**Kick-off: two-bay hotel delivery robot**

Hotels lose staff time carrying late meals, towels and toiletries upstairs. They want a robot that takes two orders from the desk to two rooms, rides the lift, and gives each guest only their own order. We plan 2,000 a year at a factory cost near 4,000 euros.

**Loads**
- 10 kg in each bay. One takes a bag 220 x 260 mm and 190 tall, the other a meal box 220 x 260 mm and 90 tall.
- Goods lie between 350 and 1,000 mm above the floor, within reach from a wheelchair.
- A door opens within 3 s, comes no more than 80 mm out of the front, and squeezes a hand at the closing edge with no more than 20 N.

**Travel**
- Carpet and tile, at 1 m/s or more; ramps of 10 degrees; sills of 15 mm.
- It stops within 0.7 m, and does so for legs, luggage, toes and a downward stair.
- It turns within a 600 mm circle with its doors shut, is no taller than 1,100 mm, and weighs no more than 60 kg empty, so that two people can lift it.

**Power**
- A 24 V system that draws 90 W on the move, for 8 hours between charges.
- The dock exists. It has two level electrodes, 112 and 138 mm above the floor, and gives 29.4 V at 6 A.
- With a flat battery, staff must still be able to push the robot away and take the food out.

**Our shop**
We are a sheet-metal and assembly firm with a moulding partner. Large moulds must open in a straight line, without slides. The line works with hand tools.

**Design reasoning**

## What a loaded trip asks

The groups add up to about 51 kg: chassis 12, motors 6.5, batteries 5.6, electronics 3, frame 8, doors 5.5, covers 8, head 2. The nominal mass is 45 kg, but I reckon loads with the heavier sum, so 71 kg with both orders aboard.

- Ramp: 71 x 9.81 x sin 10° = 121 N.
- Energy: 90 W x 8 h = 720 Wh.
- Worst braking: high load, full speed, no power.

## Decisions

**1. Keep the drive wheels down at the foot of a ramp.** Two drive wheels on the middle line let a round base turn on the spot. On a rigid chassis they would hang. With the front castors' contact 134 ahead of the wheels and the rear ones' 166 behind, a 10° ramp lifts the front by 24 mm and the wheels by 13. Springs would cure that, but would have to suit both an empty and a full robot. Instead, a 20 mm aluminium rocker on each side joins a drive wheel and a front castor. It has no spring and nothing to set, which also suits the cost.

**2. Place the rocker's pivot for braking.** It lies 76 ahead of the axle. The loaded body's centre of mass is then about 87 behind the pivots and 325 above them (estimates), so the rear castors lift at 87/325 = 0.27 g. The holding brakes give 2 x 5 N m / 0.07 m = 143 N, or 0.21 g at 71 kg. A pivot further ahead would gain margin but take load off the tyres, which already get only 58/134 of what the pivot carries.

**3. Hub motors, with no gearbox or chain.** Each gives 5 N m rated and 9 peak. On 140 tyres the pair pushes with 143 N steady against the ramp's 121, and with 257 N for sills. At 164 rpm the robot does 1.2 m/s. The spring-applied brakes hold the ramp without power. A button lifts them, from a small reserve battery if the pack is flat.

**4. See legs, not lampshades.** A lidar on the head would scan above suitcases. It sits at the front of a slot round the base and scans at 340 above the floor. The upper body therefore stands on four steel posts, 12 across and 60 long. A front post hides 12/213 rad, about 3°. Other sensors:
- A depth camera at the top front looks down at 45°. Its line of sight meets the floor about 760 ahead of the bumper.
- Two side cameras watch the flanks, and one at the rear serves docking.
- Pressure-sensitive rubber edges at 70 to 88 and 21 to 39 above the floor cover 128° of the front.

**5. Doors that step aside.** Two leaves hinged at the jambs would swing about 150 out, against 80 allowed. A roller shutter has no constant section to run in at the lower bay, because the body flares below 622. So each leaf rides on a parallelogram of links 109 long. It steps out by at most 109 - 51 = 58, moves 130 sideways, and leaves 260 clear. The links are bowed to pass round the jamb.

**6. A belt that is also the clutch.** A 10 rpm gearmotor drives each door shaft through a flat belt at 1.5 to 1, so 80° takes 2 s. The belt is set to slip at 0.8 N m. At the closing edge the lever is 51 mm: 0.8/0.051 = 16 N. A toothed belt would pass on 1.05 N m at the motor's rating alone, 21 N, and would need torque sensing on four doors. Cost decides for the slipping belt. Since a slipping belt can't keep a door shut, a solenoid bolt locks each one. A cord behind the rear cover draws each bolt by hand.

**7. Battery low, between the wheels.** 720 Wh at nine tenths of the charge asks 800 Wh. A 24 V, 35 Ah pack holds 840. It slides out to the rear.

**8. Frame from sheet and bar.** The pan is 5 mm steel, because castors, pivots and posts all load it across its face. Above it come 20 mm aluminium posts, a 4 mm aluminium deck, and 2 mm decks and side plates. The aluminium helps to keep the mass under 60 kg.

**9. Skin split along mould pulls.** Formed sheet would need its screw bosses and lamp channels added by hand. ABS mouldings 3 mm thick include them. The skirt, hatch, side shells and rear cover each leave the mould in one line, and holes across that line are drilled.

**10. Cables across the rockers and the slot.** The hub motors' leads have slack for the rockers. Trunks climb behind the ends of the lidar slot. They part at plugs under the base deck, so that the upper body lifts off.

## How each family is made

- Covers, liners, lenses and trays: injection moulded ABS, PC-ABS, PC or PP, with draft and rounded inside corners.
- Bumpers: compression moulded EPDM, hollow over a ribbon switch.
- Pan and skids: laser-cut S235, powder coated.
- Clevises, clamps, links and door carriers: laser-cut S355, zinc plated. Bush holes in the carriers are reamed after bending.
- Decks and plates: laser-cut, bent where needed, with clinch nuts for M3 and M4 screws in 2 mm sheet. The 4 mm deck is tapped.
- Rockers and axle blocks: aluminium plate and bar, milled. Dowels set the wheels parallel.
- Posts, pins, shafts and motor pulleys: bar stock, sawn or turned.
- Large door pulleys: moulded PA6.
- Bought: hub motors, castors, packs, driver, computers, sensors, gearmotors, solenoids, screen, buttons.

## From pan to hatch

1. Fit posts, apron, rear castors and clevises to the pan.
2. Pin in the rockers from above; add hub motors, front castors and skids from below.
3. Add driver, battery, power board and base harnesses. Close with the deck that carries computer and lidar, then the slot floor.
4. Build each door drive on its side plate, and swing the motor out until the belt slips at 0.8 N m.
5. Build the upper frame aside, square each leaf carrier at its slotted anchor, and bolt the frame to the slot posts.
6. Fit side shells, leaves and head, then liners from behind, back plate and rear cover.
7. Fit skirt and hatch.

For service, the hatch bares battery, fuses and plugs. The skirt then comes off forward and bares driver, computer and lidar.

## Against the brief

- Separate orders: met; each bay has its own liner and two locked leaves. Riding the lift needs a radio link to it; the robot has the radios, but which link the lifts offer has to be asked of the buyer. To be tested.
- 10 kg in each bay: designed for; to be tested. The liner's pads stand 59 in from the side plates, so the 2 mm middle deck bends under 49 N x 59 mm. Over a width of 100 that is 43 MPa, and 5052-H32 yields at 160.
- Load sizes: met. The lower bay leaves at least 211 over the tray's rim, the upper 101 under the camera housing; trays are 241 x 293 inside.
- Height of goods: met; bay floors at 396 and 692, ceilings no higher than 871.
- Door: 2 s and 58 mm out, met. 16 N at the closing edge by calculation; slip to be tested.
- Speed: 1.2 m/s, met on tile; on carpet to be tested.
- Ramp: drive and brakes suffice to climb and hold. Going down loaded needs a grip of about 0.6, and stopping there with the brakes' full force about 0.75, so the ramp must be dry; until tyres pass on a mopped one, the map leaves out ramps that get wet. Downhill the brakes alone have 143 - 121 = 22 N to spare and take 2.3 m from full speed, so the map makes ramps slow zones of 0.3 m/s (that takes 0.15 m, or 0.4 m with brakes a tenth weak), and the driver is set to brake no harder there than the brakes do, about 0.3 m/s², as its 1.5 m/s² would lift the rear castors. The rocker has only about 0.3° to spare. To be tested.
- Sill: about 230 N of 257 N, estimated. It should be crossed at 0.25 to 0.5 m/s, so the map marks sills as slow zones. A narrow 15 mm sill asks about 7.9° of the rocker, which stops at 7°, so a castor lifts briefly. A fully loaded robot may not climb a lasting 15 mm step from rest. To be tested; if it can't, the castors, front and rear, need larger wheels.
- Stopping: 1.2² / (2 x 1.5) = 0.48 m on the level at the driver's setting; to be tested. That leaves 0.22 m of the 0.7, or 0.18 s, to notice and react, and one turn of the lidar takes 0.1 s. If the rest is too short, the top speed must drop to 1 m/s, where braking takes 0.33 m.
- Legs, luggage, toes and stairs: sensors fitted; to be tested. At the rear the need is missed, as there is no contact edge; before release it needs one that legs and luggage meet before the charging contacts, and that docking doesn't trip. A bumper like the front one would stand 259 from the middle against the contacts' 256, so a dock with a plain face would press it first. The dock's shape below its electrodes has to be known before the edge can be laid out.
- Turning circle 520 over the charging contacts, height about 971: met.
- Mass: met on the sum of 51 kg; to be weighed.
- 90 W and 8 hours: 0.9 x 840 / 90 = 8.4 h with a new pack; the draw is to be tested. Once age has taken 5% of the capacity, 8 hours are missed, so the buyer has to say how long a pack must last, and a larger one be laid out to suit.
- Dock: met, contacts at 112 and 138.
- Flat battery: a button lifts the brakes, so the robot can be pushed. Taking the food out without tools is missed: the door cords lie behind the rear cover, whose six screws need a hex key. Before release, that cover needs key-locked flaps over the cords' knobs; a lock has to be found that fits the 14 mm or so between cover and back plate. The leaves shut flush and offer no grip, so each robot comes with a flat steel hook, 1.5 thick, that draws them open at their 2 mm seams, and with a hex key for the cover.
- Hand tools: enough for screws, clips and glue. Clinch nuts, bushes, dowels and door cranks are pressed on or in; whether a hand press has the force has to be worked out.
- Cost: not costed; parts and labour have to be priced at 2,000 a year against the 4,000 euros. Unsprung rockers, slipping belts, slide-free large moulds and parts that serve both sides work toward it.

The main weakness is a tall body on a small base. On its wheels alone, empty, a steady sideways push of about 65 N at head height tips it (estimate). So a steel skid on each flank reaches out to 250, as far as the skirt, and at 18 above the floor clears 15 mm sills. It touches when the body leans about 8°, and from there it takes about 51 x 9.81 x 0.19 / 0.95 = 100 N to push the robot over (estimate); a sudden shove needs less. Longer skids would fit the 600 mm turning circle, but would stand out where feet are. Even these reach 24 further out than the lower rubber edge, which ends 226 to each side, so a toe that lies between meets steel, and only the cameras can stop the robot before it does; to be tested. Before release each flank skid needs a contact strip on its front edge. The skids are to be tested with a child's weight leaning on the head; if that tips the robot, the pan needs ballast, for which the limit leaves 60 - 51 = 9 kg. The model doesn't yet have the rear contact edge, the skids' contact strips, the flaps in the rear cover or the hook for the leaves. The camera housing also keeps tall goods out of the middle of the upper bay.

design.py (build123d, millimetres) builds the pieces and their assembly, and ends with product, the parts list, where each made piece names the folder of its shop programs. Its other words: bodies: what moves as one, the first standing still; joins: how the copies of a body hold; joints: a tree, each at 0 in the pose drawn; stops: copies that meet at the end of a range; loops: pins that close a linkage; couples: gears, screws, belts and cables; rolls: how it runs on the floor; cables: drawn only; order: each copy with the way it comes from, and how far; show: about six seconds of the product at work; along: threaded on before the wire is fixed; carries: the load of its use; yearly: how many are made in a year; spec: the ratings, loads, sizes and flows of such a product; drives: what moves each axis; tools: tool points with their payload; harnesses: wires and cables with their ends, holds and runs, cut to length. Part 1 of 4:

FILE: design.py
import math
from functools import cache

from build123d import *


# ================================================================ sizes of the skin
WALL = 3  # the large moulded covers
GAP, JAMB_GAP = 2, 3  # round the door leaves
SEAM = 0.6  # between fixed covers
DRAFT = 1
COVE, FLOOR_COVE = WALL / 2, 1  # inside radii: between walls, and round the floors of wells and lamp grooves
SHUT_OFF = 4  # the lean of faces on which a mould's halves meet
SIDES = (1, -1)  # the robot faces -y, so its left is +x

BASE_R = 250
SKIRT_Z = 70  # lower edge
SHOULDER_R, SHOULDER_Z = 246, 285
NECK_R = 238.5
SLOT_Z0, SLOT_Z1 = 329, 352  # lidar slot
RAMP_Y0, RAMP_Y1 = 10, 70  # the slot fades out toward the rear
BUMPER_H, BUMPER_T, BUMPER_ANGLE = 18, 9, 64
BUMPER_WALL, RIBBON_W, RIBBON_T, RIBBON_GAP = 1.3, 10, 2.5, 0.6  # the hollow bumper and its switch
LAP, LAP_ZS = 4, (80, 140, 200, 260, 320)  # the skirt's rear half is the battery hatch; teeth key the halves together at the sides
INLET, INLET_Y, INLET_WELL, INLET_L, INLET_PITCH = (-145, 190), 186, 26, 13.5, 7  # GX16 socket for a portable charger
CONTACT_L, CONTACT_W, CONTACT_T, CONTACT_PITCH, CONTACT_ZS = 90, 14, 5, 60, (112, 138)
FAN_Z, FAN_Y, FAN_SIZE, FAN_PITCH, FAN_T = 205, 232, 60, 50, 15
DOCK_EYE_Y, DOCK_EYE_Z, DOCK_EYE_D, DOCK_EYE_T, DOCK_EYE_PITCH = 236, 244, 10, 12, 34  # rear depth camera

# Plans of the body: half width, half depth, the corner's centre x and y, its radius.
ROUND_PLAN = (238, 238, 51, 51, 170)
SQUARE_PLAN = (197, 188, 133, 124, 58)
HALF_W, HALF_D = SQUARE_PLAN[:2]
FLARE_Z = 622  # the body is square from here up
RIM_Z, RIM_SLOPE, RIM_TOP = 892, 11, 946  # the line where the cap meets the body
CAP_Z, CAP_SLOPE, CAP_BEND = 906, 14.5, 200  # the crown: a slope, then an arc over the top
CAP_FLAT, CAP_CAMBER, CAP_TAIL, CAP_EDGE = 120, 220, 6, 5
SCREEN_W, SCREEN_H, SCREEN_AT = 192, 124, 166  # cover glass, and its middle along the slope
GLASS_T, SCREEN_LAP, SCREEN_T = 1.5, 7, 14

DOOR_HALF, DOOR_Z, DOOR_CORNER = 156, 372, 20  # middle of the seam
BELT_Z, BELT_H = 658, 18  # light belt
BELT_Y0, BELT_Y1 = -132, 140  # ends of the side lenses
CORNER_PULL = 40  # the corner lenses are drafted toward this angle
LENS_T, LAMP_GAP, TAPE_T, TAPE_W = 2, 1.5, 2, 10  # the lenses are channels that stand over their lamps
SINK = LENS_T + LAMP_GAP + TAPE_T  # depth of the lamp grooves and the scoop
OVAL_W, OVAL_H, OVAL_PROUD = 80, 38, 4
POD_HALF, POD_Z, POD_BACK = 58, 808, -144  # camera pod between the upper leaves
NOTCH_HALF, NOTCH_Z = 51, 877
WINDOW_H, WINDOW_Z, PANE_T = 40, 832.5, 1.5
HOOD_T, HOOD_GAP, HOOD_LAP = 2, 1, 4  # the bay's wall round the pod
PILL_Y, PILL_Z, PILL_L, PILL_W, PILL_TILT = -4, 881, 92, 28, 18
GATE_FLAT = 0.7  # room for the gate's vestige at either tip of the pill lens
EYE_Y, EYE_Z, EYE_L, EYE_W, EYE_TILT = -29, 805, 76, 20, 113  # side depth cameras
SCOOP_TIP = (-44, 748)
REAR_HALF = 164  # rear cover
BUTTON_Z, BUTTON_X, SPEAKER_X, SPEAKER_Y, SPEAKER_PITCH = 918, 38, 96, 174, 33
BUTTON_Y, BUTTON_L, SPEAKER_T = HALF_D - SINK, 28, 20
BUTTON_RESTS = [(s * 19, BUTTON_Z - 13) for s in SIDES]  # they lead a blow on the stop button into the back plate

# ================================================================ sizes of the chassis
WHEEL_D, WHEEL_W, TRACK, BRAKE_D = 140, 45, 360, 82
AXLE_Z, AXLE_D, AXLE_FLATS = WHEEL_D / 2, 16, 12
PAN_Z, PAN_T, PAN_R = 81, 5, 240
PAN_TOP = PAN_Z + PAN_T
ROCKER_Z, ROCKER_T, ROCKER_SWING = 105, 20, (-7.3, 7)  # the foot and the crest of a 10 degree ramp
PIVOT_X, PIVOT_Y, PIVOT_Z, PIVOT_D = 132, -76, ROCKER_Z + ROCKER_T / 2, 10
BOSS_W, BOSS_L = 34, 24  # the rocker's milled cheeks
ARM_X, ARM_W, ARM_END = 141, 28, 58  # its rear arm
CASTOR_TRAIL, CASTOR_PITCH, CASTOR_PLATE, CASTOR_T = 20, 40, 54, 5
FRONT_CASTOR, REAR_CASTOR = (75, ROCKER_Z), (63, PAN_Z)  # wheel, and height
FRONT_CASTORS, REAR_CASTORS = ([(s * x, y) for s in SIDES] for x, y in ((62, -154), (110, 146)))  # as far out as they can swivel
CASTOR_WAY, CASTOR_WAY_Y = 100, -165  # the front pair stands through the pan
CASTOR_WAYS = [(x, CASTOR_WAY_Y) for x, y in FRONT_CASTORS]
CLEVIS_IN, CLEVIS_T, CLEVIS_L, CLEVIS_PITCH = BOSS_W + 2.6, 4, 50, 20
DOWEL_D, DOWEL_L, CLEVIS_DOWEL_PITCH, BLOCK_DOWEL_PITCH = 4, 10, 38, 18  # they set the wheels parallel
DOWEL_FIT, DOWEL_SLOT = DOWEL_D + 0.02, 1  # their sliding fit; each clevis has one hole, and one slot that gives so much along its length
BLOCK_L, BLOCK_H, BLOCK_PITCH, BLOCK_DOWEL_H, CLAMP_T, CLAMP_TAIL = 45, 40, 30, 7, 8, 48
STOP_YS, STOP_D, STOP_H = (50, 42), 16, 2  # rubber stops: on the pan for the rocker, and under it for the clamp's tail
SKID_Y, SKID_Z, SKID_W, SKID_T, SKID_SCREW_Y, SKID_PITCH = 233, 18, 30, 5, 202, 14  # anti-tip skids, clear of a 15 mm sill and a 10 degree ramp
FLANK_SCREW_X, FLANK_FOOT = 214, 16  # the flank skids' feet fit under the pan's rim, outside the wheels
APRON_R, APRON_Z, APRON_T, APRON_LEAN = 241, 44, 3, 1.5  # dark ring under the skirt
TOE_Z, TOE_YS = 21, (-100, -75)  # in front it reaches lower and carries a second bumper, ahead of the skid and the castors
APRON_BORE, APRON_HOLE, APRON_NOTCH = 224, 4.8, (16, 73)  # its flange's inner radius; ISO 273 coarse for M4; width and floor of the bumper leads' notch
GLOW_T, GLOW_Z, GLOW_ANGLE, GROMMET_HOLE = 4, 71, 138, 12
GLOW_R = APRON_R - APRON_T - GLOW_T
APRON_SCREWS = [(s * x, y) for x, y in ((78, 200), (150, -153)) for s in SIDES]
BATTERY = (170, 200, 90)
BATTERY_Y = 80
TUNNEL_Y, TUNNEL_L, TUNNEL_HALF, TUNNEL_FOOT = 48, 150, 86, 16
PAD, PAD_CORNER, PAD_T = (60, 14, 5), 2, 3.5  # foam on the battery's two end stops, and its thickness when squeezed
TUNNEL_Z = PAN_TOP + BATTERY[2] + 1.5  # its underside; the battery slides freely
RESERVE, RESERVE_AT = (72, 38, 40), (-157, 103)  # lifts the brakes when the pack is flat
DRIVER, DRIVER_Z, DRIVER_PLATE_ZS = (130, 90, 32), 180, (140, 220)  # upright, on a plate across the front posts
WING_H, WING_L, WING_TIE_Y = 30, 52, -94  # the plate's wings hold the motors' leads
COMPUTER, COMPUTER_Y = (150, 110, 45), -65
BAR, BAR_TAP = 20, 16  # square posts and uprights, M6 in both ends
BASE_POSTS = [(s * 98, y) for y in (-40, 185) for s in SIDES]
HATCH_SCREW_ZS = (110, 270)
BRACKET_XS, BRACKET_Y, BRACKET_W, BRACKET_FOOT, BRACKET_H = (216, 204), -96, 14, 18, 14  # for the skirt: on the pan, and under the base deck
BASE_DECK_Z, BASE_DECK_T, BASE_DECK_R = 304, 4, 228
BASE_TOP = BASE_DECK_Z + BASE_DECK_T
LIDAR_Y, LIDAR_D, LIDAR_PITCH = -172, 76, 40
LIDAR_PLATE, LIDAR_PLATE_PITCH = (108, 54), 94  # the lidar comes out downward on its plate
SLOT_POSTS, SLOT_POST_D = [(s * 132, y) for y in (-5, 150) for s in SIDES], 12
FLOOR_WELLS, FLOOR_T = [(s * x, y) for x, y in ((105, -125), (165, -35)) for s in SIDES], 2.5
ROOF_BOSSES = [p for s in SIDES for p in ((0, s * 120), (s * 198, 20))]
TRUNK_X, TRUNK_Y, TRUNK_WAY = 165, 100, (32, 50, 12)  # cable ways behind the slot's ends
TRUNKS = [(s * TRUNK_X, TRUNK_Y) for s in SIDES]

# ================================================================ sizes of the upper frame
SHEET = 2
CLINCH = {3: (4.2, 6.3, 1.5), 4: (5.4, 7.9, 2)}  # self-clinching nuts M3 and M4: hole, body, height
PLATE_X = 146  # the side plates lie against the uprights here
UPRIGHT_X, UPRIGHT_YS = PLATE_X + BAR / 2, (-5, 153)
TIERS = ((370, 637), (666, 878))  # each bay's deck, and the underside of its upper crank
TOP_DECK_Z = 889
HEAD_Z = TOP_DECK_Z + SHEET
DECK_TOPS = (TIERS[0][0], TIERS[1][0], HEAD_Z)
PLATE_FEET = [(s * (PLATE_X + 8), -157) for s in SIDES]  # the side plates' front ends are screwed to the decks
PLATE_SCREW_HS = (85, 190)  # above the tier's deck
SHELL_SCREWS = [(UPRIGHT_YS[0], 520), (UPRIGHT_YS[0], 732)]  # reached from the bays
LUG_ZS, LUG_W, LUG_T, LUG_X = (425, 600, 800), 24, 1.8, UPRIGHT_X - 7  # at the shells' rear edges, reached behind the rear cover
LUG_SEAT = UPRIGHT_YS[1] + BAR / 2 + LUG_T + 0.2
SHELF_SCREW_Z, SHELF_FRONT, SHELF_LIP, TRIM_SCREW_X, TRIM_LEAD_X = 656, -166, 12, 105, 55
SILL_SCREWS, SILL_Y, SILL_Z = [(s * 14, -219) for s in SIDES], -212, 366.2  # a flange behind each sill lies between deck and slot roof
JAMB_SCREWS = [(s * UPRIGHT_X, -132) for s in SIDES]  # a lug at the top of each jamb lies on the top deck
EYE_PLATE_ZS, EYE_PITCH, EYE_T = (830, 846), 36, 20
EYE_TURN, EYE_BEND, EYE_TAB = 25, 4.4, (48, 21)  # the side cameras look forward and down through their scoops
BACK_Y, BACK_SCREW_ZS = UPRIGHT_YS[1] + BAR / 2, (395, 630, 830)
COVER_SCREWS = [(s * 108, z) for z in (425, 650, 865) for s in SIDES]
CAP_POSTS, INSERT_L = [(s * 112, y, h) for y, h in ((-125, 15), (120, 60)) for s in SIDES], 8
TAB_Y, TAB_W, TAB_DROP, TAB_TILT, TAB_L, POD_SCREW_X, POD_SCREW_Z = -165, 100, 21, 45, 16, 43, 870
HEAD_PC, HEAD_PC_Y = (120, 60, 20), 55
ANTENNAS, ANTENNA_FOOT = [(135, 76, 180), (-135, 15, 0), (-135, 138, -90)], 22  # 900 MHz, 4G, Wi-Fi: x, y, and the way the lead leaves
LINER_HALF, LINER_Y0, LINER_Y1, LINER_DRAFT, LINER_CORNER = 140, -167, 153, 1, 18
LINER_LIFT, LINER_DROP = 22.6, 4  # room for the links under and over it
LINER_PADS = [(LINER_Y0 + (h - LINER_LIFT) / math.tan(math.radians(LINER_DRAFT)), h) for h in (23, 25, 27)]  # y and height
PLUG_D = 10  # plugged holes in the liners, over the screws of the shells and the cap
TRAY_H, TRAY_STOP = 12, (12, 4)  # each spill tray is lifted out over two stops
BOARD_T, STANDOFF_H = 1.6, 10
DOOR_BOARD, DOOR_BOARD_Y, DOOR_BOARD_Z = (100, 100), 74, 520
POWER_BOARD, POWER_BOARD_Y = (130, 140), 45
BOARD_CORNER, BOARD_EDGE = 3, 5  # radius; mounting holes from the edges
TIE_SLOT, TIE_BAR = (3, 7), 4
# Tie bridges in the side plates: y, z, and whether the bundle runs upright.
PLATE_TIES = (
    {"trunk": (74, 421, True), "foot": (133, 440, True), "top": (133, 615, True), "pass": (74, 612, True), "turn": (38, 442, False), "door": (-62, 505, False)},
    {"foot": (105, 740, True), "top": (105, 850, True), "pass": (74, 722, True), "turn": (38, 748, False), "door": (-62, 801, False)},
)
# Tie bridges in the decks: x, y, and in the top deck whether the bundle runs fore and aft.
HEAD_TIES = {"head": (90, 105, False), "left": (105, -50, False), "right": (-105, -50, False), "front": (22, -95, True), "face": (-14, -95, True)}
SHELF_TIES, SENSOR_TIES = [(TRIM_LEAD_X, -50), (112, 45)], [(0, -50), (112, 66)]
DOCK_TIE, DECK_TIE_X, DECK_TIE_YS = (28, 100), 78, (88, 112)
SPLIT_X, COUPLER = 122, (34, 18, 17)  # the plug pairs between base and upper body lie under the base deck

# ================================================================ sizes of the door drives (left side)
SHAFT, CRANK_PIN, GUIDE_PIN = (167, -112), (71, -163), (25, -146)
GUIDE_PIVOT = tuple(a + c - b for a, b, c in zip(SHAFT, CRANK_PIN, GUIDE_PIN))  # a parallelogram, 37 wide when shut and 38 when open
DOOR_SWING = 80
LINK_T, LINK_W, CRANK_BOW, CRANK_HUB, GUIDE_W, GUIDE_BOW = 4, 14, 48, 22, 12, 36
BUSH_RIM, END_PLAY = 1, 0.7  # the link bushes' flanges keep the links off the carrier
GUIDE_H, FOOT_H, CRANK_H, PULLEY_H, MOTOR_H = 5, 10, 16, 27, 42  # levels above the tier's deck; the guide link passes 4 over the sill
ANCHOR_W, ANCHOR_HOLES, ANCHOR_PLAY = 16, (22, 48), 1  # the guide link's pivot stands on a plate that shifts in slots to square the leaf
SHAFT_D, SHAFT_FLAT, SHAFT_FLAT_L = 12, 5, 20  # the pulley's flat, from the axis
TANG, TANG_L, TANG_TIGHT = 8, 3.7, 0.05  # across the two flats at each end, which are pressed into the cranks
PIN_D, PIN_HEAD, PIN_HEAD_H, PIN_THREAD = 6, 10, 1.5, 3.8  # shoulder screws, tight in the cranks, the guide link and its anchor
SHOULDERS = {"Link screw": 4.2, "Guide screw": 5.5, "Long link screw": 7}  # the guide link has 0.5 of end play, and the carrier's foot floats
PULLEY_D, PINION_D, PULLEY_W, DRIVE_BELT_W, DRIVE_BELT_T = 38, 25, 12, 8, 1  # 1.5 to 1 at the belt's middle
PULLEY_LAND, PULLEY_FLANGE = 9, 2  # between the flanges, and their height
MOTOR_SWING = 9  # the motor swings about its inner screw, 2 each way along the belt, to set its slip
MOTOR_Y, MOTOR_OFF, MOTOR_RING, MOTOR_SHAFT_D, MOTOR_FLAT = -60, 7, 31, 6, 2.5
SENSOR_R, LOCK_R, LOCK_ANGLE, LOCK_STROKE = 14, 48, 96, 4
LOCK_TOE, LOCK_RAMP, LOCK_EDGE = 22, 20, 0.4  # the locking lever's toe holds the bolt down short of shut, and its ramp latches without power
CORD_D, CORD_X, CORD_Y, CORD_DROP = 1.5, 140.5, -36, 54  # a cord draws each bolt by hand, from a knob behind the rear cover
KNOB_D, KNOB_H, KNOB_NECK, KNOBS = 12, 8, 5, [(s * 139, z) for z in LUG_ZS[1:] for s in SIDES]
CARRIER_T, CARRIER_Y, CARRIER_X0, CARRIER_X1 = 3, -172, 63, 104
LEAF_SCREWS = [[(x, z) for z in zs for x in (70, 96)] for zs in ((510, 610), (710, 850))]  # in wide holes, to set the seams
BUFFER, OPEN_STOP_Y, STOP_TAB_YS = (10, 1.5), -161.5, (-152, -131)  # rubber buffers end the stroke both ways

UP, DOWN, FRONT, REAR, LEFT, RIGHT = (0, 0, 1), (0, 0, -1), (0, -1, 0), (0, 1, 0), (1, 0, 0), (-1, 0, 0)
CUT, KEEP = Mode.SUBTRACT, Mode.INTERSECT


# ================================================================ features that many pieces use
def sin(a):
    return math.sin(math.radians(a))


def cos(a):
    return math.cos(math.radians(a))


def tan(a):
    return math.tan(math.radians(a))


def grid(dx, dy, x=0, y=0):
    return [(x + s * dx / 2, y + t * dy / 2) for t in SIDES for s in SIDES]


def polar(r, angle, centre=(0, 0)):
    return centre[0] + r * cos(angle), centre[1] + r * sin(angle)


def spot(axis, point, level):
    """The point at that level of the axis; its other two coordinates stand in the order x, y, z."""
    k = "xyz".index(axis)
    return Vector(*point[:k], level, *point[k:])


def rods(d, a, b, points=((0, 0),), axis="z", mode=Mode.ADD, draft=0):
    """Round bosses from level a to b, d across at a and wider toward b by the draft."""
    foot = (Align.CENTER, Align.CENTER, Align.MIN)
    with Locations(*[Plane(spot(axis, p, a), z_dir=spot(axis, (0, 0), b - a)) for p in points]):
        if draft:
            Cone(d / 2, d / 2 + abs(b - a) * tan(draft), abs(b - a), align=foot, mode=mode)
        else:
            Cylinder(d / 2, abs(b - a), align=foot, mode=mode)


def holes(d, a, b, points=((0, 0),), axis="z", draft=0):
    rods(d, a, b, points, axis, CUT, draft)


def slab(xs, ys, zs, mode=Mode.ADD):
    with Locations([tuple(sum(v) / 2 for v in (xs, ys, zs))]):
        Box(*(abs(v[1] - v[0]) for v in (xs, ys, zs)), mode=mode)


def turned(*points, mode=Mode.ADD):
    """A body of revolution about z, from its half section in (r, z)."""
    with BuildSketch(Plane.XZ) as section:
        Polygon(*points, align=None)
    revolve(section.sketch.faces(), Axis.Z, mode=mode)


def flange(at, out, toward, width, length, t=SHEET, angle=90, corner=3):
    """A bend of radius t from the sheet's edge (at: its middle, on the inner face), and a flat after it. Gives the flat's inner plane."""
    edge = Plane(at, x_dir=Vector(out).cross(Vector(toward)), z_dir=toward)
    section = Face.make_rect(width, t, Plane(edge.origin - edge.z_dir * t / 2, x_dir=edge.x_dir, z_dir=out))
    revolve(section, Axis(edge.origin + edge.z_dir * t, edge.x_dir), angle)
    flat = Plane(edge.location * Pos(0, 0, t) * Rot(angle, 0, 0) * Pos(0, 0, -t))
    if length:
        with BuildSketch(flat) as leg:
            Rectangle(width, length, align=(Align.CENTER, Align.MIN))
            if corner:
                fillet(leg.vertices().group_by(Axis.Y)[-1], corner)
        extrude(leg.sketch, t, dir=-flat.z_dir)
    return flat


def tie_bridge(x, y, along_y=True):
    """In a sketch: two slots, with a bar between them for a cable tie."""
    with Locations(Location((x, y), 0 if along_y else 90)):
        with GridLocations(TIE_BAR + TIE_SLOT[0], 0, 2, 1):
            RectangleRounded(*TIE_SLOT, 1, mode=CUT)


def board_holes(size, x=0, y=0):
    return grid(size[0] - 2 * BOARD_EDGE, size[1] - 2 * BOARD_EDGE, x, y)


def mirrored(piece):
    with BuildPart() as other:
        add(piece)
        mirror(about=Plane.YZ, mode=Mode.REPLACE)
    return other.part


# ================================================================ the skin, as solids
def plan(sizes, inset=0):
    """A level section of the body: four cambered sides and four corners, all tangent."""
    a, b, cx, cy, r = sizes
    side, end = (((p - c) ** 2 + d**2 - r**2) / (2 * (p - c - r)) - r for p, c, d in ((a, cx, cy), (b, cy, cx)))
    first, last = math.degrees(math.asin(cy / side)), math.degrees(math.acos(cx / end))
    p, m, q = ((cx + (r - inset) * cos(t), cy + (r - inset) * sin(t)) for t in (first, (first + last) / 2, last))
    with BuildSketch() as section:
        with BuildLine():
            for s in SIDES:
                ThreePointArc((s * p[0], -p[1]), (s * (a - inset), 0), (s * p[0], p[1]))
                ThreePointArc((-q[0], s * q[1]), (0, s * (b - inset)), (q[0], s * q[1]))
                for t in SIDES:
                    ThreePointArc(*[(s * x, t * y) for x, y in (p, m, q)])
        make_face()
    return section.sketch


def plan_at(z):
    """The body flares on a parabola from its square top to its round foot."""
    flare = (max(FLARE_Z - z, 0) / (FLARE_Z - SLOT_Z1)) ** 2
    return [u + (v - u) * flare for u, v in zip(SQUARE_PLAN, ROUND_PLAN)]


@cache
def column(inset=0, z0=FLARE_Z, z1=1000):
    """The square part of the body, solid."""
    with BuildPart() as body:
        extrude(Pos(0, 0, z0) * plan(SQUARE_PLAN, inset), z1 - z0, dir=(0, 0, 1))
    return body.part


@cache
def hull(inset=0):
    """The whole body above the lidar slot, solid."""
    foot = SLOT_Z1 - 2
    with BuildPart() as body:
        loft([Pos(0, 0, z) * plan(plan_at(z), inset) for z in (foot + (FLARE_Z - foot) * k / 4 for k in range(5))])
        add(column(inset))
    return body.part


@cache
def over_rim(lift=0):
    """All that lies above the line where the cap meets the body."""
    with BuildPart() as above:
        with BuildSketch(Plane.YZ) as side:
            knee = (RIM_TOP - RIM_Z) / tan(RIM_SLOPE) - HALF_D
            with Locations((0, lift)):
                Polygon((-HALF_D - 50, RIM_Z - 50 * tan(RIM_SLOPE)), (knee, RIM_TOP), (260, RIM_TOP), (260, 1050), (-HALF_D - 50, 1050), align=None)
            fillet(side.vertices().sort_by_distance((knee, RIM_TOP))[0], 400)
        extrude(amount=260, both=True)
    return above.part


SLOPE = Plane((0, -HALF_D, CAP_Z), x_dir=(1, 0, 0), z_dir=(0, -sin(CAP_SLOPE), cos(CAP_SLOPE)))


@cache
def crown(inset=0):
    """All that lies under the cap's top: flat in the middle, cambered to the sides."""
    r, run = CAP_CAMBER - inset, SCREEN_AT + SCREEN_H / 2 + 8
    edge = (CAP_FLAT + r * sin(25), r * cos(25) - CAP_CAMBER)
    pivot = Axis((0, run, -CAP_BEND), (-1, 0, 0))
    with BuildPart() as top:
        with BuildSketch(Plane.XZ.offset(-run)) as section:
            with BuildLine():
                Line((-CAP_FLAT, -inset), (CAP_FLAT, -inset))
                for s in SIDES:
                    TangentArc((s * CAP_FLAT, -inset), (s * edge[0], edge[1]), tangent=(s, 0))
                Polyline(edge, (edge[0], -80), (-edge[0], -80), (-edge[0], edge[1]))
            make_face()
        face = section.sketch.face()
        extrude(face, run + 30, dir=(0, -1, 0))
        revolve(face, pivot, CAP_SLOPE + CAP_TAIL)
        extrude(face.rotate(pivot, CAP_SLOPE + CAP_TAIL), 150, dir=(0, cos(CAP_SLOPE + CAP_TAIL), -sin(CAP_SLOPE + CAP_TAIL)))
    return SLOPE.location * top.part


@cache
def dome(inset=0):
    """The cap, solid."""
    with BuildPart() as cap:
        extrude(Pos(0, 0, RIM_Z - 6) * plan(SQUARE_PLAN, inset - 0.7), 100, dir=(0, 0, 1), taper=DRAFT)
        add(crown(inset), mode=Mode.INTERSECT)
        tops = [e for f in cap.faces() if f.normal_at().Z > 0.5 for e in f.edges()]
        fillet([e for e in tops if tops.count(e) == 1], CAP_EDGE - inset)
    return cap.part


@cache
def bell(inset=0):
    """The base, solid."""
    with BuildPart() as base:
        with BuildSketch(Plane.XZ):
            with BuildLine():
                wall = Line((BASE_R - inset, SKIRT_Z), (SHOULDER_R - inset, SHOULDER_Z))
                shoulder = TangentArc(wall @ 1, (NECK_R - inset, SLOT_Z1 - SEAM), tangent=wall % 1)
                Polyline(shoulder @ 1, (0, SLOT_Z1 - SEAM), (0, SKIRT_Z), wall @ 0)
            make_face()
        revolve(axis=Axis.Z)
    return base.part.rotate(Axis.Z, 90)


@cache
def lidar_slot(drop=0):
    with BuildPart() as slot:
        with BuildSketch(Plane.YZ) as side:
            with Locations((0, -drop)):
                Polygon((-300, SLOT_Z0), (RAMP_Y0, SLOT_Z0), (3 * RAMP_Y1 - 2 * RAMP_Y0, 3 * SLOT_Z1 - 2 * SLOT_Z0), (-300, 3 * SLOT_Z1 - 2 * SLOT_Z0), align=None)
            fillet(side.vertices().sort_by_distance((RAMP_Y0, SLOT_Z0))[0], 100)
        extrude(amount=300, both=True)
    return slot.part


# ================================================================ covers of the base
def wells(points, axis, seat, mouth, grow=0, d=10):
    """Sunk screw seats whose floors bear on the level seat; grow adds their wall."""
    way = math.copysign(1, mouth - seat)
    with BuildPart() as sunk:
        rods(d + 1.6 * grow, seat + way * (WALL - grow), mouth, points, axis, draft=DRAFT)
        fillet(sunk.edges().filter_by(GeomType.CIRCLE).group_by(SortBy.RADIUS)[0], FLOOR_COVE + grow / 2)
    return sunk.part


def padded_bell(inset=0):
    """The base, solid, with the pad of the charging contacts."""
    with BuildPart() as base:
        add(bell(inset))
        add(contact_pad(inset))
        fillet(base.faces().filter_by(Axis.Y).sort_by(Axis.Y)[-1].edges() if inset else base.edges(Select.NEW), COVE)
    return base.part


def skirt_half(way):
    """The base's wall ahead of the seams (-1) or behind them (1). The halves take turns to reach under each other."""
    across, laps = (-BASE_R - 5, BASE_R + 5), list(zip(LAP_ZS, LAP_ZS[1:]))[::way]
    with BuildPart() as teeth:
        for z0, z1 in laps[::2]:
            slab(across, (-LAP, LAP), (z0 + SEAM, z1 - SEAM))
        add(bell(WALL / 2 + 0.1), mode=KEEP)
    with BuildPart() as gaps:
        for zs in laps[1::2]:
            slab(across, (-LAP - SEAM, LAP + SEAM), zs)
        add(bell(WALL / 2), mode=KEEP)
    with BuildPart() as half:
        slab(across, (way * SEAM / 2, way * across[1]), (0, SLOT_Z1))
        add(padded_bell(), mode=KEEP)
        add(teeth.part)
        add(gaps.part, mode=CUT)
        add(padded_bell(WALL), mode=CUT)
        add(lidar_slot(), mode=CUT)
    return half.part


BUMPER_LEAD, TOE_LEAD, BUMPER_LEAD_D = (0, SKIRT_Z + 11), (0, TOE_Z + 11), 5  # drilled
SKIRT_SCREWS = [(s * x, z) for x, z in zip(BRACKET_XS, (PAN_TOP + BRACKET_H, BASE_DECK_Z - BRACKET_H)) for s in SIDES]
SKIRT_RESTS, SKIRT_REST_Y = [(s * 30, PAN_Z + 3) for s in SIDES], -238.7  # they back the bumper on the pan's edge


@cache
def skirt_moulding():
    with BuildPart() as skirt:
        rods(8, BRACKET_Y, -BASE_R, SKIRT_SCREWS, "y", draft=0.6)
        rods(3.5, SKIRT_REST_Y, -BASE_R, SKIRT_RESTS, "y", draft=DRAFT)
        add(bell(WALL / 2), mode=KEEP)
        holes(3.6, BRACKET_Y, -BASE_R, SKIRT_SCREWS, "y", -0.5)
        add(skirt_half(-1))
    return skirt.part


def make_skirt():
    with BuildPart() as skirt:
        add(skirt_moulding())
        holes(BUMPER_LEAD_D, -BASE_R - 1, -BASE_R + 6, [BUMPER_LEAD], "y")
    return skirt.part


def under_apron(grow=0):
    """The room under the apron's sides and rear."""
    with BuildPart() as room:
        with BuildSketch(Plane.YZ):
            with Locations((0, grow)):
                Polygon((TOE_YS[0], 0), (300, 0), (300, APRON_Z), (TOE_YS[1], APRON_Z), (TOE_YS[0], TOE_Z), align=None)
        extrude(amount=300, both=True)
    return room.part


def apron_flare(z):
    return (PAN_Z - z) * tan(APRON_LEAN)


def apron_drum(inset=0):
    """The apron, solid, with its rounded shoulder."""
    r, top = APRON_R - inset, PAN_Z - inset
    with BuildPart() as drum:
        turned((0, top), (r + apron_flare(top), top), (r + apron_flare(TOE_Z), TOE_Z), (0, TOE_Z))
        fillet(drum.edges().sort_by(Axis.Z)[-1], COVE + APRON_T - inset)
    return drum.part


def apron_notch(grow=0):
    """The way of the bumpers' leads."""
    with BuildPart() as way:
        with BuildSketch(Plane.XY.offset(APRON_NOTCH[1] - grow)):
            with Locations((0, APRON_T - APRON_R)):
                RectangleRounded(APRON_NOTCH[0] + 2 * grow, APRON_NOTCH[0] + 2 * grow, 2)
        extrude(amount=PAN_TOP - APRON_NOTCH[1], taper=-SHUT_OFF)
    return way.part


@cache
def apron_moulding():
    z = PAN_Z - APRON_T
    with BuildPart() as apron:
        add(apron_drum())
        add(apron_drum(APRON_T), mode=CUT)
        holes(2 * APRON_BORE, z, PAN_Z)
        add(under_apron(), mode=CUT)
        rods(26, z, PAN_Z, APRON_SCREWS)
        holes(CASTOR_WAY + 8, z, PAN_Z, CASTOR_WAYS)
        add(apron_notch(), mode=CUT)
        slab((-SKID_W / 2 - 2, SKID_W / 2 + 2), (-SKID_Y, SKID_Y), (z, PAN_Z), CUT)  # for the skids
        slab((-SKID_Y, SKID_Y), (-SKID_W / 2 - 2, SKID_W / 2 + 2), (z, PAN_Z), CUT)
    return apron.part


def make_wheel_apron():
    with BuildPart() as apron:
        add(apron_moulding())
        holes(BUMPER_LEAD_D, -BASE_R, -SKID_Y, [TOE_LEAD], "y")
        holes(APRON_HOLE, PAN_Z - APRON_T, PAN_Z, APRON_SCREWS)
    return apron.part


FLOOR_END = RAMP_Y1 - 2


def make_slot_floor():
    """Matt black, so that the lidar's light doesn't scatter."""
    with BuildPart() as floor:
        slab((-BASE_R, BASE_R), (-BASE_R, FLOOR_END), (BASE_TOP, SLOT_Z1))
        add(lidar_slot(FLOOR_T) - lidar_slot(), mode=KEEP)
        add(bell(WALL + SEAM), mode=KEEP)
        add(wells(FLOOR_WELLS, "z", BASE_TOP, SLOT_Z0 - 1, WALL))
        fillet(floor.edges(Select.NEW), COVE)
        add(wells(FLOOR_WELLS, "z", BASE_TOP, SLOT_Z1), mode=CUT)
        holes(4.5, BASE_TOP, SLOT_Z1, FLOOR_WELLS)
        holes(LIDAR_D + 3, BASE_TOP, SLOT_Z1, [(0, LIDAR_Y)], draft=DRAFT)
        holes(SLOT_POST_D + 3, BASE_TOP, SLOT_Z1, SLOT_POSTS[:2], draft=DRAFT)
    return floor.part


def contact_pad(inset=0):
    with BuildPart() as pad:
        with BuildSketch(Plane.XZ.offset(inset - BASE_R - 1)):
            with Locations((0, sum(CONTACT_ZS) / 2)):
                RectangleRounded(CONTACT_L + 14 - 1.4 * inset, 54 - 1.4 * inset, 12 - 0.7 * inset)
        extrude(amount=14, taper=-20)
    return pad.part


HATCH_SCREWS = [(x, z) for z in HATCH_SCREW_ZS for x, y in BASE_POSTS[2:]]
HATCH_SEAT = BASE_POSTS[2][1] + BAR / 2
CONTACT_SCREWS = [(s * CONTACT_PITCH / 2, z) for z in CONTACT_ZS for s in SIDES]
FAN_SCREWS = grid(FAN_PITCH, FAN_PITCH, 0, FAN_Z)
DOCK_EYE_SCREWS = [(s * DOCK_EYE_PITCH / 2, DOCK_EYE_Z) for s in SIDES]


def hatch_wells(grow=0):
    return wells(HATCH_SCREWS, "y", HATCH_SEAT, BASE_R, grow) + wells([INLET], "y", INLET_Y - WALL, BASE_R, grow, INLET_WELL)


def make_battery_hatch():
    with BuildPart() as hatch:
        add(hatch_wells(WALL))
        add(bell(WALL / 2), mode=KEEP)
        add(skirt_half(1))
        fillet(hatch.edges(Select.NEW), COVE)
        with BuildPart():
            rods(6.5, FAN_Y, BASE_R, FAN_SCREWS, "y", draft=DRAFT)
            rods(5.6, DOCK_EYE_Y, BASE_R, DOCK_EYE_SCREWS, "y", draft=DRAFT)
            add(bell(WALL / 2), mode=KEEP)
        add(hatch_wells(), mode=CUT)
        holes(16.2, INLET_Y - WALL, INLET_Y, [INLET], "y")
        holes(4.5, HATCH_SEAT, BASE_R + 2, HATCH_SCREWS, "y")
        holes(6.2, HATCH_SEAT, BASE_R + 2, CONTACT_SCREWS, "y")  # for sleeves, so that the terminals clamp on metal
        holes(2.9, FAN_Y, FAN_Y + 11.5, FAN_SCREWS, "y", -0.5)
        holes(2.3, DOCK_EYE_Y, DOCK_EYE_Y + 7.2, DOCK_EYE_SCREWS, "y")
        holes(DOCK_EYE_D + 0.4, DOCK_EYE_Y, BASE_R, [(0, DOCK_EYE_Z)], "y")
        with BuildSketch(Plane.XZ.offset(-FAN_Y)):  # fan grille
            with Locations((0, FAN_Z)), GridLocations(0, 7, 1, 8):
                SlotOverall(38, 4)
        extrude(amount=-20, mode=CUT)
    return hatch.part


def make_charging_contact():
    with BuildPart() as contact:
        with BuildSketch():
            SlotOverall(CONTACT_L, CONTACT_W)
        extrude(amount=CONTACT_T)
        holes(4, 0, CONTACT_T, [(s * CONTACT_PITCH / 2, 0) for s in SIDES])
    return contact.part


# Across each bumper: x points out of the wall that carries it, y up along it.
SKIRT_LEAN = math.degrees(math.atan2(BASE_R - SHOULDER_R, SHOULDER_Z - SKIRT_Z))
ON_SKIRT, ON_APRON = (Plane.XZ.location * Pos(r, z) * Rot(0, 0, lean) * Pos(0, BUMPER_H / 2) for r, z, lean in ((BASE_R, SKIRT_Z, SKIRT_LEAN), (APRON_R + apron_flare(TOE_Z), TOE_Z, APRON_LEAN)))


def front_arc(wall, section, angle):
    """A band of that section on the front of the wall."""
    with BuildPart() as band:
        revolve(Rot(0, 0, -90 - angle) * wall * section, Axis.Z, 2 * angle)
    return band.part


def make_bumper_switch(wall):
    with BuildSketch() as section:
        Rectangle(RIBBON_T, RIBBON_W, align=(Align.MIN, Align.CENTER))
    return front_arc(wall, section.sketch, BUMPER_ANGLE - 1)


def arch(inset=0):
    with BuildSketch() as section:
        SlotOverall(2 * (BUMPER_T - inset), BUMPER_H - 4 - 2 * inset)
    return section.sketch


def bumper(wall):
    """A thin hollow arch on two glued feet; the rib under its crown presses the switch, then folds."""
    with BuildSketch() as outside:
        add(arch())
        Rectangle(2 * BUMPER_WALL, BUMPER_H)
        split(bisect_by=Plane.YZ)
    with BuildSketch() as room:
        add(arch(BUMPER_WALL))
        with Locations((RIBBON_T + RIBBON_GAP, 0)):
            Rectangle(BUMPER_T, 2, align=(Align.MIN, Align.CENTER), mode=CUT)
    with BuildPart() as rubber:
        add(front_arc(wall, outside.sketch, BUMPER_ANGLE))
        add(front_arc(wall, room.sketch, BUMPER_ANGLE - 0.4), mode=CUT)
    return rubber.part


def make_bumper():
    return bumper(ON_SKIRT)


def make_toe_bumper():
    return bumper(ON_APRON)


def trunk_ways():
    """In a sketch: the two cable ways."""
    with Locations(TRUNKS):
        RectangleRounded(*TRUNK_WAY, mode=CUT)


def make_slot_roof():
    z, top = SLOT_Z1 + 1, TIERS[0][0] - SHEET
    with BuildPart() as roof:
        turned((0, z), (232, z), (232, z + 2.5), (227, z + 2.5), (226.7, top), (225.2, top), (224.9, z + 2.5), (0, z + 2.5))
        rods(7, top, z + 2, ROOF_BOSSES, draft=DRAFT)
        holes(2.9, top, z + 2.5, ROOF_BOSSES, draft=-0.5)
        slab((-BASE_R, BASE_R), (-BASE_R, SILL_Y + 4), (SILL_Z - 2.2, top), CUT)
        rods(7, SILL_Z - 1.05, z + 2, SILL_SCREWS, draft=DRAFT)
        holes(2.9, SILL_Z, z + 2.5, SILL_SCREWS, draft=-0.5)
        with BuildSketch(Plane.XY.offset(z)):
            with Locations(SLOT_POSTS):
                Circle(SLOT_POST_D / 2 + 1)
            with Locations(TRUNKS):
                RectangleRounded(*TRUNK_WAY)
        extrude(amount=2.5, mode=CUT)
    return roof.part


# ================================================================ covers of the body
@cache
def skin():
    with BuildPart() as shell:
        add(hull())
        add(hull(WALL), mode=CUT)
        add(over_rim(), mode=CUT)
        split(bisect_by=Plane.XY.offset(SLOT_Z1))
    return shell.part


def door_way(grow):
    with BuildPart() as way:
        with BuildSketch(Plane.XZ.offset(140)):
            with Locations((0, DOOR_Z - grow)):
                RectangleRounded(2 * (DOOR_HALF + grow), 700, DOOR_CORNER + grow, align=(Align.CENTER, Align.MIN))
        extrude(amount=160)
    return way.part


def rear_way(grow=0):
    with BuildPart() as way:
        slab((-REAR_HALF - grow, REAR_HALF + grow), (100, 300), (300, 1100))
    return way.part


def belt_band(grow=0):
    """The light belt's height round the left side; it opens outward for draft."""
    with BuildPart() as band:
        with BuildSketch(Plane.YZ.offset(HALF_W + 1)):
            with Locations((BELT_Y1 - 200, BELT_Z)):
                SlotOverall(400 + 2 * grow, BELT_H + 0.6 + 2 * grow)
        extrude(amount=60, dir=(-1, 0, 0), taper=DRAFT)
    return band.part


def layer(outer, inner):
    """A ring of the body's outline at the belt, between two depths under the skin."""
    return column(outer, BELT_Z - 30, BELT_Z + 30) - column(inner, BELT_Z - 30, BELT_Z + 30)


EYE_ENDS = [polar(s * (EYE_L - EYE_W) / 2, EYE_TILT, (EYE_Y, EYE_Z)) for s in SIDES]
LAMP_LEADS, LEAD_HOLE = [(30, BELT_Z), polar(28, PILL_TILT, (PILL_Y, PILL_Z))], 9  # under the lamps


def side_recesses(grow=0):
    """Belt groove, lamp pocket and camera scoop of the left side; grow adds their wall."""
    floor = Plane.YZ.offset(HALF_W - SINK - grow)
    with BuildPart() as sunk:
        add(belt_band(grow))
        add(column(SINK + grow), mode=CUT)
        fillet(sunk.edges(Select.NEW).filter_by(Axis.Z, reverse=True), FLOOR_COVE + grow / 2)
        with BuildSketch(floor):
            with Locations((PILL_Y, PILL_Z)):
                SlotOverall(PILL_L + 2 * grow, PILL_W + 2 * grow, rotation=PILL_TILT)
        extrude(amount=SINK + grow + 1, taper=-DRAFT)
        fillet(sunk.edges(Select.LAST).group_by(Axis.X)[0], FLOOR_COVE + grow / 2)
        with BuildSketch(floor):
            Polygon(EYE_ENDS[0], SCOOP_TIP, EYE_ENDS[1], align=None)
            offset(amount=EYE_W / 2 + 2.5 + 0.4 * grow)
        extrude(amount=SINK + grow + 1, taper=-45)
        fillet(sunk.edges(Select.LAST).group_by(Axis.X)[0], COVE + grow)
    return sunk.part


@cache
def shell_moulding():
    seat = PLATE_X + BAR
    with BuildPart() as shell:
        add(side_recesses(WALL))
        add(hull(WALL / 2), mode=KEEP)
        add(skin())
        fillet(shell.edges(Select.NEW).filter_by(Axis.Z, reverse=True), COVE)
        with BuildPart():
            rods(8, seat, BASE_R, SHELL_SCREWS, "x", draft=0.6)
            add(hull(WALL / 2), mode=KEEP)
            holes(3.6, seat, BASE_R, SHELL_SCREWS, "x", -0.5)
        split(bisect_by=Plane.YZ.offset(SEAM / 2))
        add(side_recesses(), mode=CUT)
        add(door_way(GAP / 2), mode=CUT)
        add(rear_way(SEAM), mode=CUT)
        with BuildPart():  # lugs on the rear upright and the top deck, and the sill's flange
            with BuildSketch(Plane.YZ.offset(LUG_X)):
                with Locations([(BACK_Y + LUG_T / 2 + 0.13, z) for z in LUG_ZS]):
                    Rectangle(LUG_T, LUG_W)
                with Locations((JAMB_SCREWS[0][1], HEAD_Z + LUG_T / 2 + 0.13)):
                    Rectangle(LUG_W, LUG_T)
            extrude(amount=45, taper=-0.5)
            with BuildSketch(Plane.YZ.offset(SEAM / 2)):
                with Locations((SILL_Y, SILL_Z)):
                    Rectangle(30, LUG_T, align=(Align.MAX, Align.CENTER))
            extrude(amount=120, taper=-0.5)
            add(hull(WALL / 2), mode=KEEP)
        with BuildSketch(Plane.YZ.offset(HALF_W - 12)):
            with Locations((EYE_Y, EYE_Z)):
                SlotOverall(EYE_L + 2.5, EYE_W + 2.5, rotation=EYE_TILT)
        extrude(amount=12, mode=CUT)
        holes(LEAD_HOLE, HALF_W - 16, HALF_W, LAMP_LEADS[1:], "x")
    return shell.part


def make_left_shell():
    with BuildPart() as shell:
        add(shell_moulding())
        holes(LEAD_HOLE, HALF_W - 16, HALF_W, LAMP_LEADS[:1], "x")
        holes(4.5, BACK_Y - 1, LUG_SEAT + 1, [(UPRIGHT_X, z) for z in LUG_ZS], "y")
        holes(4.5, HEAD_Z - 1, HEAD_Z + 3, JAMB_SCREWS[:1])
        holes(3.9, SILL_Z - 2, SILL_Z + 2, SILL_SCREWS[:1])
    return shell.part


def make_right_shell():
    return mirrored(make_left_shell())


def button_dish(grow=0):
    with BuildPart() as dish:
        with BuildSketch(Plane.XZ.offset(grow - BUTTON_Y)):
            with Locations((0, BUTTON_Z)):
                SlotOverall(2 * BUTTON_X + 34 + 1.2 * grow, 34 + 1.2 * grow)
        extrude(amount=SINK + grow + 1, dir=REAR, taper=-30)
        fillet(dish.edges().group_by(Axis.Y)[0], COVE + grow)
    return dish.part


SPEAKER_SCREWS = [p for s in SIDES for p in grid(SPEAKER_PITCH, SPEAKER_PITCH, s * SPEAKER_X, BUTTON_Z)[::3]]


def make_rear_cover():
    seat = BACK_Y + SHEET
    with BuildPart() as cover:
        add(wells(COVER_SCREWS, "y", seat, BASE_R, WALL))
        add(button_dish(WALL))
        add(hull(WALL / 2), mode=KEEP)
        add(skin())
        fillet(cover.edges(Select.NEW), COVE)
        with BuildPart():
            rods(5.6, SPEAKER_Y, HALF_D, SPEAKER_SCREWS, "y", draft=DRAFT)
            rods(4, seat, HALF_D, BUTTON_RESTS, "y", draft=DRAFT)
            add(hull(WALL / 2), mode=KEEP)
        add(rear_way(), mode=KEEP)
        add(wells(COVER_SCREWS, "y", seat, BASE_R), mode=CUT)
        add(button_dish(), mode=CUT)
        holes(4.5, seat, seat + 2 * WALL, COVER_SCREWS, "y")
        holes(16.2, BUTTON_Y - WALL, BUTTON_Y, [(x, BUTTON_Z) for x in (-BUTTON_X, 0, BUTTON_X)], "y")
        holes(2.3, SPEAKER_Y, SPEAKER_Y + 7.2, SPEAKER_SCREWS, "y")
        with BuildSketch(Plane.XZ.offset(-SPEAKER_Y)):  # speaker grilles
            with Locations([(s * SPEAKER_X, BUTTON_Z) for s in SIDES]), GridLocations(0, 5, 1, 5):
                SlotOverall(30, 2.6)
        extrude(amount=-20, mode=CUT)
    return cover.part


def oval(grow, y0, y1):
    with BuildPart() as prism:
        with BuildSketch(Plane.XZ.offset(-y0)):
            with Locations((0, BELT_Z)):
                Ellipse(OVAL_W / 2 + grow, OVAL_H / 2 + grow)
        extrude(amount=y0 - y1)
    return prism.part


def pod_block(grow=0):
    with BuildPart() as block:
        with BuildSketch(Plane.XZ.offset(HALF_D + 2)):
            with Locations((0, POD_Z - grow)):
                RectangleRounded(2 * (POD_HALF + grow), 120, 9 + grow, align=(Align.CENTER, Align.MIN))
        extrude(amount=HALF_D + 2 + POD_BACK, dir=REAR, taper=-0.6)
    return block.part


def leaf_rests(tier):
    """Where the shut leaf's three posts bear on the liner's rim."""
    (z0, z1), rim = liner_zs(tier), LINER_HALF - WALL / 2
    return [(18, z0 + WALL / 2), (rim, z0 + 30), (rim, z1 - 30)]


@cache
def leaf(tier):
    zs = ((SLOT_Z1, BELT_Z - BELT_H / 2 - GAP), (BELT_Z + BELT_H / 2 + GAP, RIM_Z - 1))[tier]
    with BuildPart() as door:
        rods(6, CARRIER_Y - CARRIER_T, -BASE_R, LEAF_SCREWS[tier], "y", draft=0.6)
        rods(BUFFER[0], LINER_Y0 - BUFFER[1], -BASE_R, leaf_rests(tier), "y", draft=0.6)
        with BuildPart():  # a ledge closes the floor between liner and leaf, over the links
            with BuildSketch(Plane.XZ.offset(BUFFER[1] - LINER_Y0)):
                with Locations((LINER_HALF / 2, leaf_rests(tier)[0][1])):
                    Rectangle(LINER_HALF, 1.3)
            extrude(amount=70, taper=-0.5)
            slab((CARRIER_X0 - 1.5, CARRIER_X1 + 1.5), (CARRIER_Y - CARRIER_T - 0.5, 0), zs, CUT)
        add(hull(WALL / 2), mode=KEEP)
        holes(2.3, CARRIER_Y - CARRIER_T, -BASE_R, LEAF_SCREWS[tier], "y", -0.5)
        holes(BUFFER[0] - 4, LINER_Y0 - BUFFER[1], -BASE_R, leaf_rests(tier), "y", -0.5)
        add(skin())
        slab((GAP / 2, BASE_R), (-BASE_R, 0), zs, KEEP)
        add(Pos(GAP - JAMB_GAP, 0, 0) * door_way(-GAP / 2), mode=KEEP)
        add(oval(GAP, -150, -BASE_R), mode=CUT)
        add(pod_block(GAP / 2), mode=CUT)
    return door.part


def make_lower_left_leaf():
    return leaf(0)


def make_lower_right_leaf():
    return mirrored(leaf(0))


def make_upper_left_leaf():
    return leaf(1)


def make_upper_right_leaf():
    return mirrored(leaf(1))


POD_SCREWS = [(s * POD_SCREW_X, POD_SCREW_Z) for s in SIDES]


def notch(grow=0):
    with BuildPart() as way:
        with BuildSketch(Plane.XZ.offset(HALF_D - 6)):
            with Locations((0, NOTCH_Z - grow)):
                RectangleRounded(2 * (NOTCH_HALF + grow), 40, 5, align=(Align.CENTER, Align.MIN))
        extrude(amount=10)
    return way.part

def pod_opening(grow=0):
    with BuildPart() as way:
        with BuildSketch(Plane.XZ.offset(HALF_D - 6)):
            with Locations((0, WINDOW_Z)):
                RectangleRounded(2 * (NOTCH_HALF + grow), WINDOW_H + 2 * grow, 6 + grow)
        extrude(amount=10)
    return way.part


def pod_step():
    """The room of the top deck in the pod's sides; its floor falls to the rear, as the mould's shut-off does."""
    with BuildPart() as room:
        with BuildSketch(Plane.YZ):
            with Locations((TAB_Y, TOP_DECK_Z - SEAM)):
                Polygon((0, 0), (40, -40 * tan(SHUT_OFF)), (40, 40), (0, 40), align=None)
        extrude(amount=2 * POD_HALF, both=True)
    return room.part


def make_camera_pod():
    with BuildPart() as pod:
        add(pod_block(-GAP / 2))
        add(column(), mode=KEEP)
        add(pod_block(-GAP / 2 - 2.5) & column(WALL), mode=CUT)
        split(bisect_by=Plane.XY.offset(RIM_Z - 1), keep=Keep.BOTTOM)
        add(pod_step(), mode=CUT)
        rods(7, TAB_Y, -HALF_D + 2, POD_SCREWS, "y", draft=0.6)
        holes(2.9, TAB_Y, WALL - HALF_D, POD_SCREWS, "y", -0.5)
        add(notch(), mode=CUT)
        add(pod_opening(), mode=CUT)
    return pod.part


def make_pod_pane():
    """Clear pane over the depth camera, flush outside, with a lap that is bonded behind the wall."""
    with BuildPart() as pane:
        add(pod_opening(2.5) & column(WALL))
        add(pod_block(-GAP / 2 - 2.7), mode=KEEP)
        add(pod_opening(-0.1) & column())
        add(column(WALL + 1.2), mode=CUT)
        add(pod_opening(-0.1 - PANE_T) & column(PANE_T), mode=CUT)
    return pane.part


def make_camera_window():
    """Smoked pane in the pod's notch, with a lap that is bonded behind the wall."""
    with BuildPart() as pane:
        add(notch(-0.1) & (column() - column(WALL)))
        add(notch(2.5) & (column(WALL) - column(WALL + 1.2)))
        split(bisect_by=Plane.XY.offset(RIM_Z - 1), keep=Keep.BOTTOM)
    return pane.part


TRIM_SCREWS = [(s * TRIM_SCREW_X, SHELF_SCREW_Z) for s in SIDES]
TRIM_WAYS = [(x, SHELF_SCREW_Z) for x in (-TRIM_LEAD_X, 0, TRIM_LEAD_X)]
TRIM_RESTS = [(s * x, SHELF_SCREW_Z + 2) for x in (28, 78, 125) for s in SIDES]
TRIM_HEAD_Y, TRIM_WAY_D = SHELF_FRONT - 12, 7


def make_divider_trim():
    """The bar between the tiers, which carries the front lamps and the oval."""
    with BuildPart() as trim:
        slab((GAP / 2 - DOOR_HALF, DOOR_HALF - GAP / 2), (-BASE_R, -150), (BELT_Z - BELT_H / 2, BELT_Z + BELT_H / 2))
        add(oval(0, -150, -BASE_R))
        add(layer(SINK, SINK + WALL), mode=KEEP)
        with BuildPart():
            rods(3.5, SHELF_FRONT, -HALF_D, TRIM_RESTS, "y", draft=DRAFT)
            add(column(SINK + WALL / 2), mode=KEEP)
        rods(8, SHELF_FRONT, SHELF_FRONT - 11, TRIM_SCREWS, "y", draft=DRAFT)
        holes(3.6, SHELF_FRONT, -HALF_D, TRIM_SCREWS, "y", -0.6)
        holes(2.8, TRIM_HEAD_Y + 1.96, TRIM_HEAD_Y - 0.1, TRIM_SCREWS, "y", 45)  # ISO 10642 M3
        holes(6.92, TRIM_HEAD_Y - 0.1, -HALF_D, TRIM_SCREWS, "y")
        holes(TRIM_WAY_D, SHELF_FRONT, -HALF_D, TRIM_WAYS, "y")
    return trim.part


def make_oval_window():
    front = -HALF_D - OVAL_PROUD
    with BuildPart() as window:
        for inset, mode in ((0, Mode.ADD), (2, CUT)):
            for y, less in ((-HALF_D + 2 * SINK, 0), (front + inset, 0.5)):
                with BuildSketch(Plane.XZ.offset(-y)):
                    with Locations((0, BELT_Z)):
                        Ellipse(OVAL_W / 2 - inset - less, OVAL_H / 2 - inset - less)
            loft(mode=mode)
            fillet(window.edges(Select.LAST).sort_by(Axis.Y)[0], FLOOR_COVE if inset else 2.5)
        add(column(SINK), mode=CUT)
    return window.part


def at_belt(solid):
    """Belt pieces have their origin at the belt's height, so that one turned over serves the other side."""
    with BuildPart() as piece:
        with Locations((0, 0, -BELT_Z)):
            add(solid)
    return piece.part


def front_band(inset=0, draft=DRAFT):
    """The front lens's outline, drafted toward the body; likewise the next two."""
    with BuildPart() as band:
        with BuildSketch(Plane.XZ.offset(HALF_D)):
            with Locations((0, BELT_Z)):
                Rectangle(2 * BASE_R if inset else 2 * DOOR_HALF - GAP - 0.6, BELT_H - 0.6 - 2 * inset)
        extrude(amount=30, dir=REAR, taper=-draft)
    return band.part


def corner_band(inset=0):
    with BuildPart() as band:
        with BuildSketch(Plane.YZ.rotated((0, 0, -CORNER_PULL)).offset(BASE_R)):
            with Locations((0, BELT_Z)):
                Rectangle(120, BELT_H - 1.8 - 2 * inset)
        extrude(amount=40, dir=(*polar(-1, -CORNER_PULL), 0), taper=-DRAFT)
    return band.part


def side_band(inset=0, draft=0.6):
    with BuildPart() as band:
        with BuildSketch(Plane.YZ.offset(HALF_W + 1)):
            with Locations((BELT_Y1 - 200, BELT_Z)):
                SlotOverall(398.6 - 2 * inset, BELT_H - 1 - 2 * inset)
        extrude(amount=20, dir=RIGHT, taper=-draft)
    return band.part


def channel(band, heel=0):
    """A lens's face, and the two legs by which it is bonded beside its tape; heel rounds them to the floor of a groove."""
    with BuildPart() as bar:
        add(band() & layer(0, SINK))
        if heel:
            fillet(bar.edges().filter_by(lambda e: abs((e % 0.5).Z) < 0.1 and column(SINK).distance_to(e @ 0.5) < 0.01), heel)
        add(band(LENS_T) & column(LENS_T), mode=CUT)
    return bar.part


def make_front_lens():
    with BuildPart() as lens:
        add(channel(front_band))
        split(bisect_by=Plane.YZ)
        add(oval(0.2, -150, -BASE_R), mode=CUT)
    return at_belt(lens.part)


CORNER_ENDS = (DOOR_HALF + GAP / 2, BELT_Y0 - 4)


def make_corner_lens():
    with BuildPart() as lens:
        add(channel(corner_band, FLOOR_COVE))
        slab((CORNER_ENDS[0], BASE_R), (-BASE_R, CORNER_ENDS[1]), (0, 1000), KEEP)
    return at_belt(lens.part)


def make_side_lens():
    with BuildPart() as lens:
        add(channel(side_band, FLOOR_COVE))
        slab((0, BASE_R), (-BASE_R, BELT_Y0), (0, 1000), CUT)
    return at_belt(lens.part)


def pill(inset=0):
    with BuildPart() as cup:
        with BuildSketch() as foot:
            SlotOverall(PILL_L - 0.2 - 2 * inset, PILL_W - 0.2 - 2 * inset)
            Rectangle(PILL_L - 2 * (GATE_FLAT + inset), 2 * PILL_W, mode=KEEP)
            fillet(foot.vertices().filter_by(lambda v: abs(v.Y) < PILL_W / 4), 6 - inset)
        extrude(amount=SINK + 0.5 - inset, taper=DRAFT)
        fillet(cup.edges().group_by(Axis.Z)[-1], 1)
    return cup.part


def make_pill_lens():
    with BuildPart() as lens:
        add(pill())
        fillet(lens.edges().group_by(Axis.Z)[0], FLOOR_COVE)
        add(pill(LENS_T), mode=CUT)
    return lens.part


def make_front_tape():
    with BuildPart() as tape:
        slab((OVAL_W / 2 + 2, DOOR_HALF - 3), (-BASE_R, 0), (BELT_Z - TAPE_W / 2, BELT_Z + TAPE_W / 2))
        add(layer(SINK - TAPE_T, SINK), mode=KEEP)
    return at_belt(tape.part)


def make_side_tape():
    with BuildPart() as tape:
        slab((DOOR_HALF + 3, BASE_R), (-BASE_R, BELT_Y1 - 8), (BELT_Z - TAPE_W / 2, BELT_Z + TAPE_W / 2))
        add(layer(SINK - TAPE_T, SINK), mode=KEEP)
    return at_belt(tape.part)


def make_pill_lamp():
    with BuildPart() as lamp:
        with BuildSketch():
            SlotOverall(PILL_L - 12, PILL_W - 10)
        extrude(amount=TAPE_T)
    return lamp.part


def make_top_cap():
    screen = SLOPE.shift_origin(SLOPE.from_local_coords((0, SCREEN_AT)))
    with BuildPart() as cap:
        for x, y, h in CAP_POSTS:
            rods(9, HEAD_Z + h, 1000, [(x, y)], draft=DRAFT)
            holes(5, HEAD_Z + h, HEAD_Z + h + INSERT_L, [(x, y)])
            holes(5, HEAD_Z + h + INSERT_L, 1000, [(x, y)], draft=-DRAFT)
        add(crown(WALL / 2), mode=KEEP)
        add(dome() - dome(WALL))
        add(over_rim(SEAM), mode=KEEP)
        with BuildSketch(screen.offset(-1)):  # ledge under the glass
            RectangleRounded(SCREEN_W + 4, SCREEN_H + 4, 8)
        extrude(amount=WALL + GLASS_T - 1, dir=-screen.z_dir, taper=CAP_SLOPE + 2)
        with BuildSketch(screen.offset(-GLASS_T)):
            RectangleRounded(SCREEN_W + 0.4, SCREEN_H + 0.4, 6.2)
        extrude(amount=3, taper=-CAP_SLOPE - 2, mode=CUT)
        with BuildSketch(screen.offset(-WALL - GLASS_T)):
            RectangleRounded(SCREEN_W - 2 * SCREEN_LAP + 1, SCREEN_H - 2 * SCREEN_LAP + 1, 3)
        extrude(amount=6, taper=-CAP_SLOPE - 2, mode=CUT)
    return cap.part


# ================================================================ the bays
def liner_zs(tier):
    return TIERS[tier][0] + LINER_LIFT, TIERS[tier][1] - LINER_DROP


def liner_screws(tier):
    return grid(170, 120, *liner_vent(tier))


def bay(tier, inset=0):
    z0, z1 = liner_zs(tier)
    with BuildPart() as room:
        with BuildSketch(Plane.XZ.offset(-LINER_Y0)):
            with Locations((0, (z0 + z1) / 2)):
                RectangleRounded(2 * (LINER_HALF - inset), z1 - z0 - 2 * inset, LINER_CORNER - inset)
        extrude(amount=LINER_Y1 - LINER_Y0 - inset, dir=REAR, taper=LINER_DRAFT)
        fillet(room.edges().group_by(Axis.Y)[-1], 9 - inset)
    return room.part


VENT_D = 10  # drilled in the back


def liner_vent(tier):
    return 0, round(sum(liner_zs(tier)) / 2)
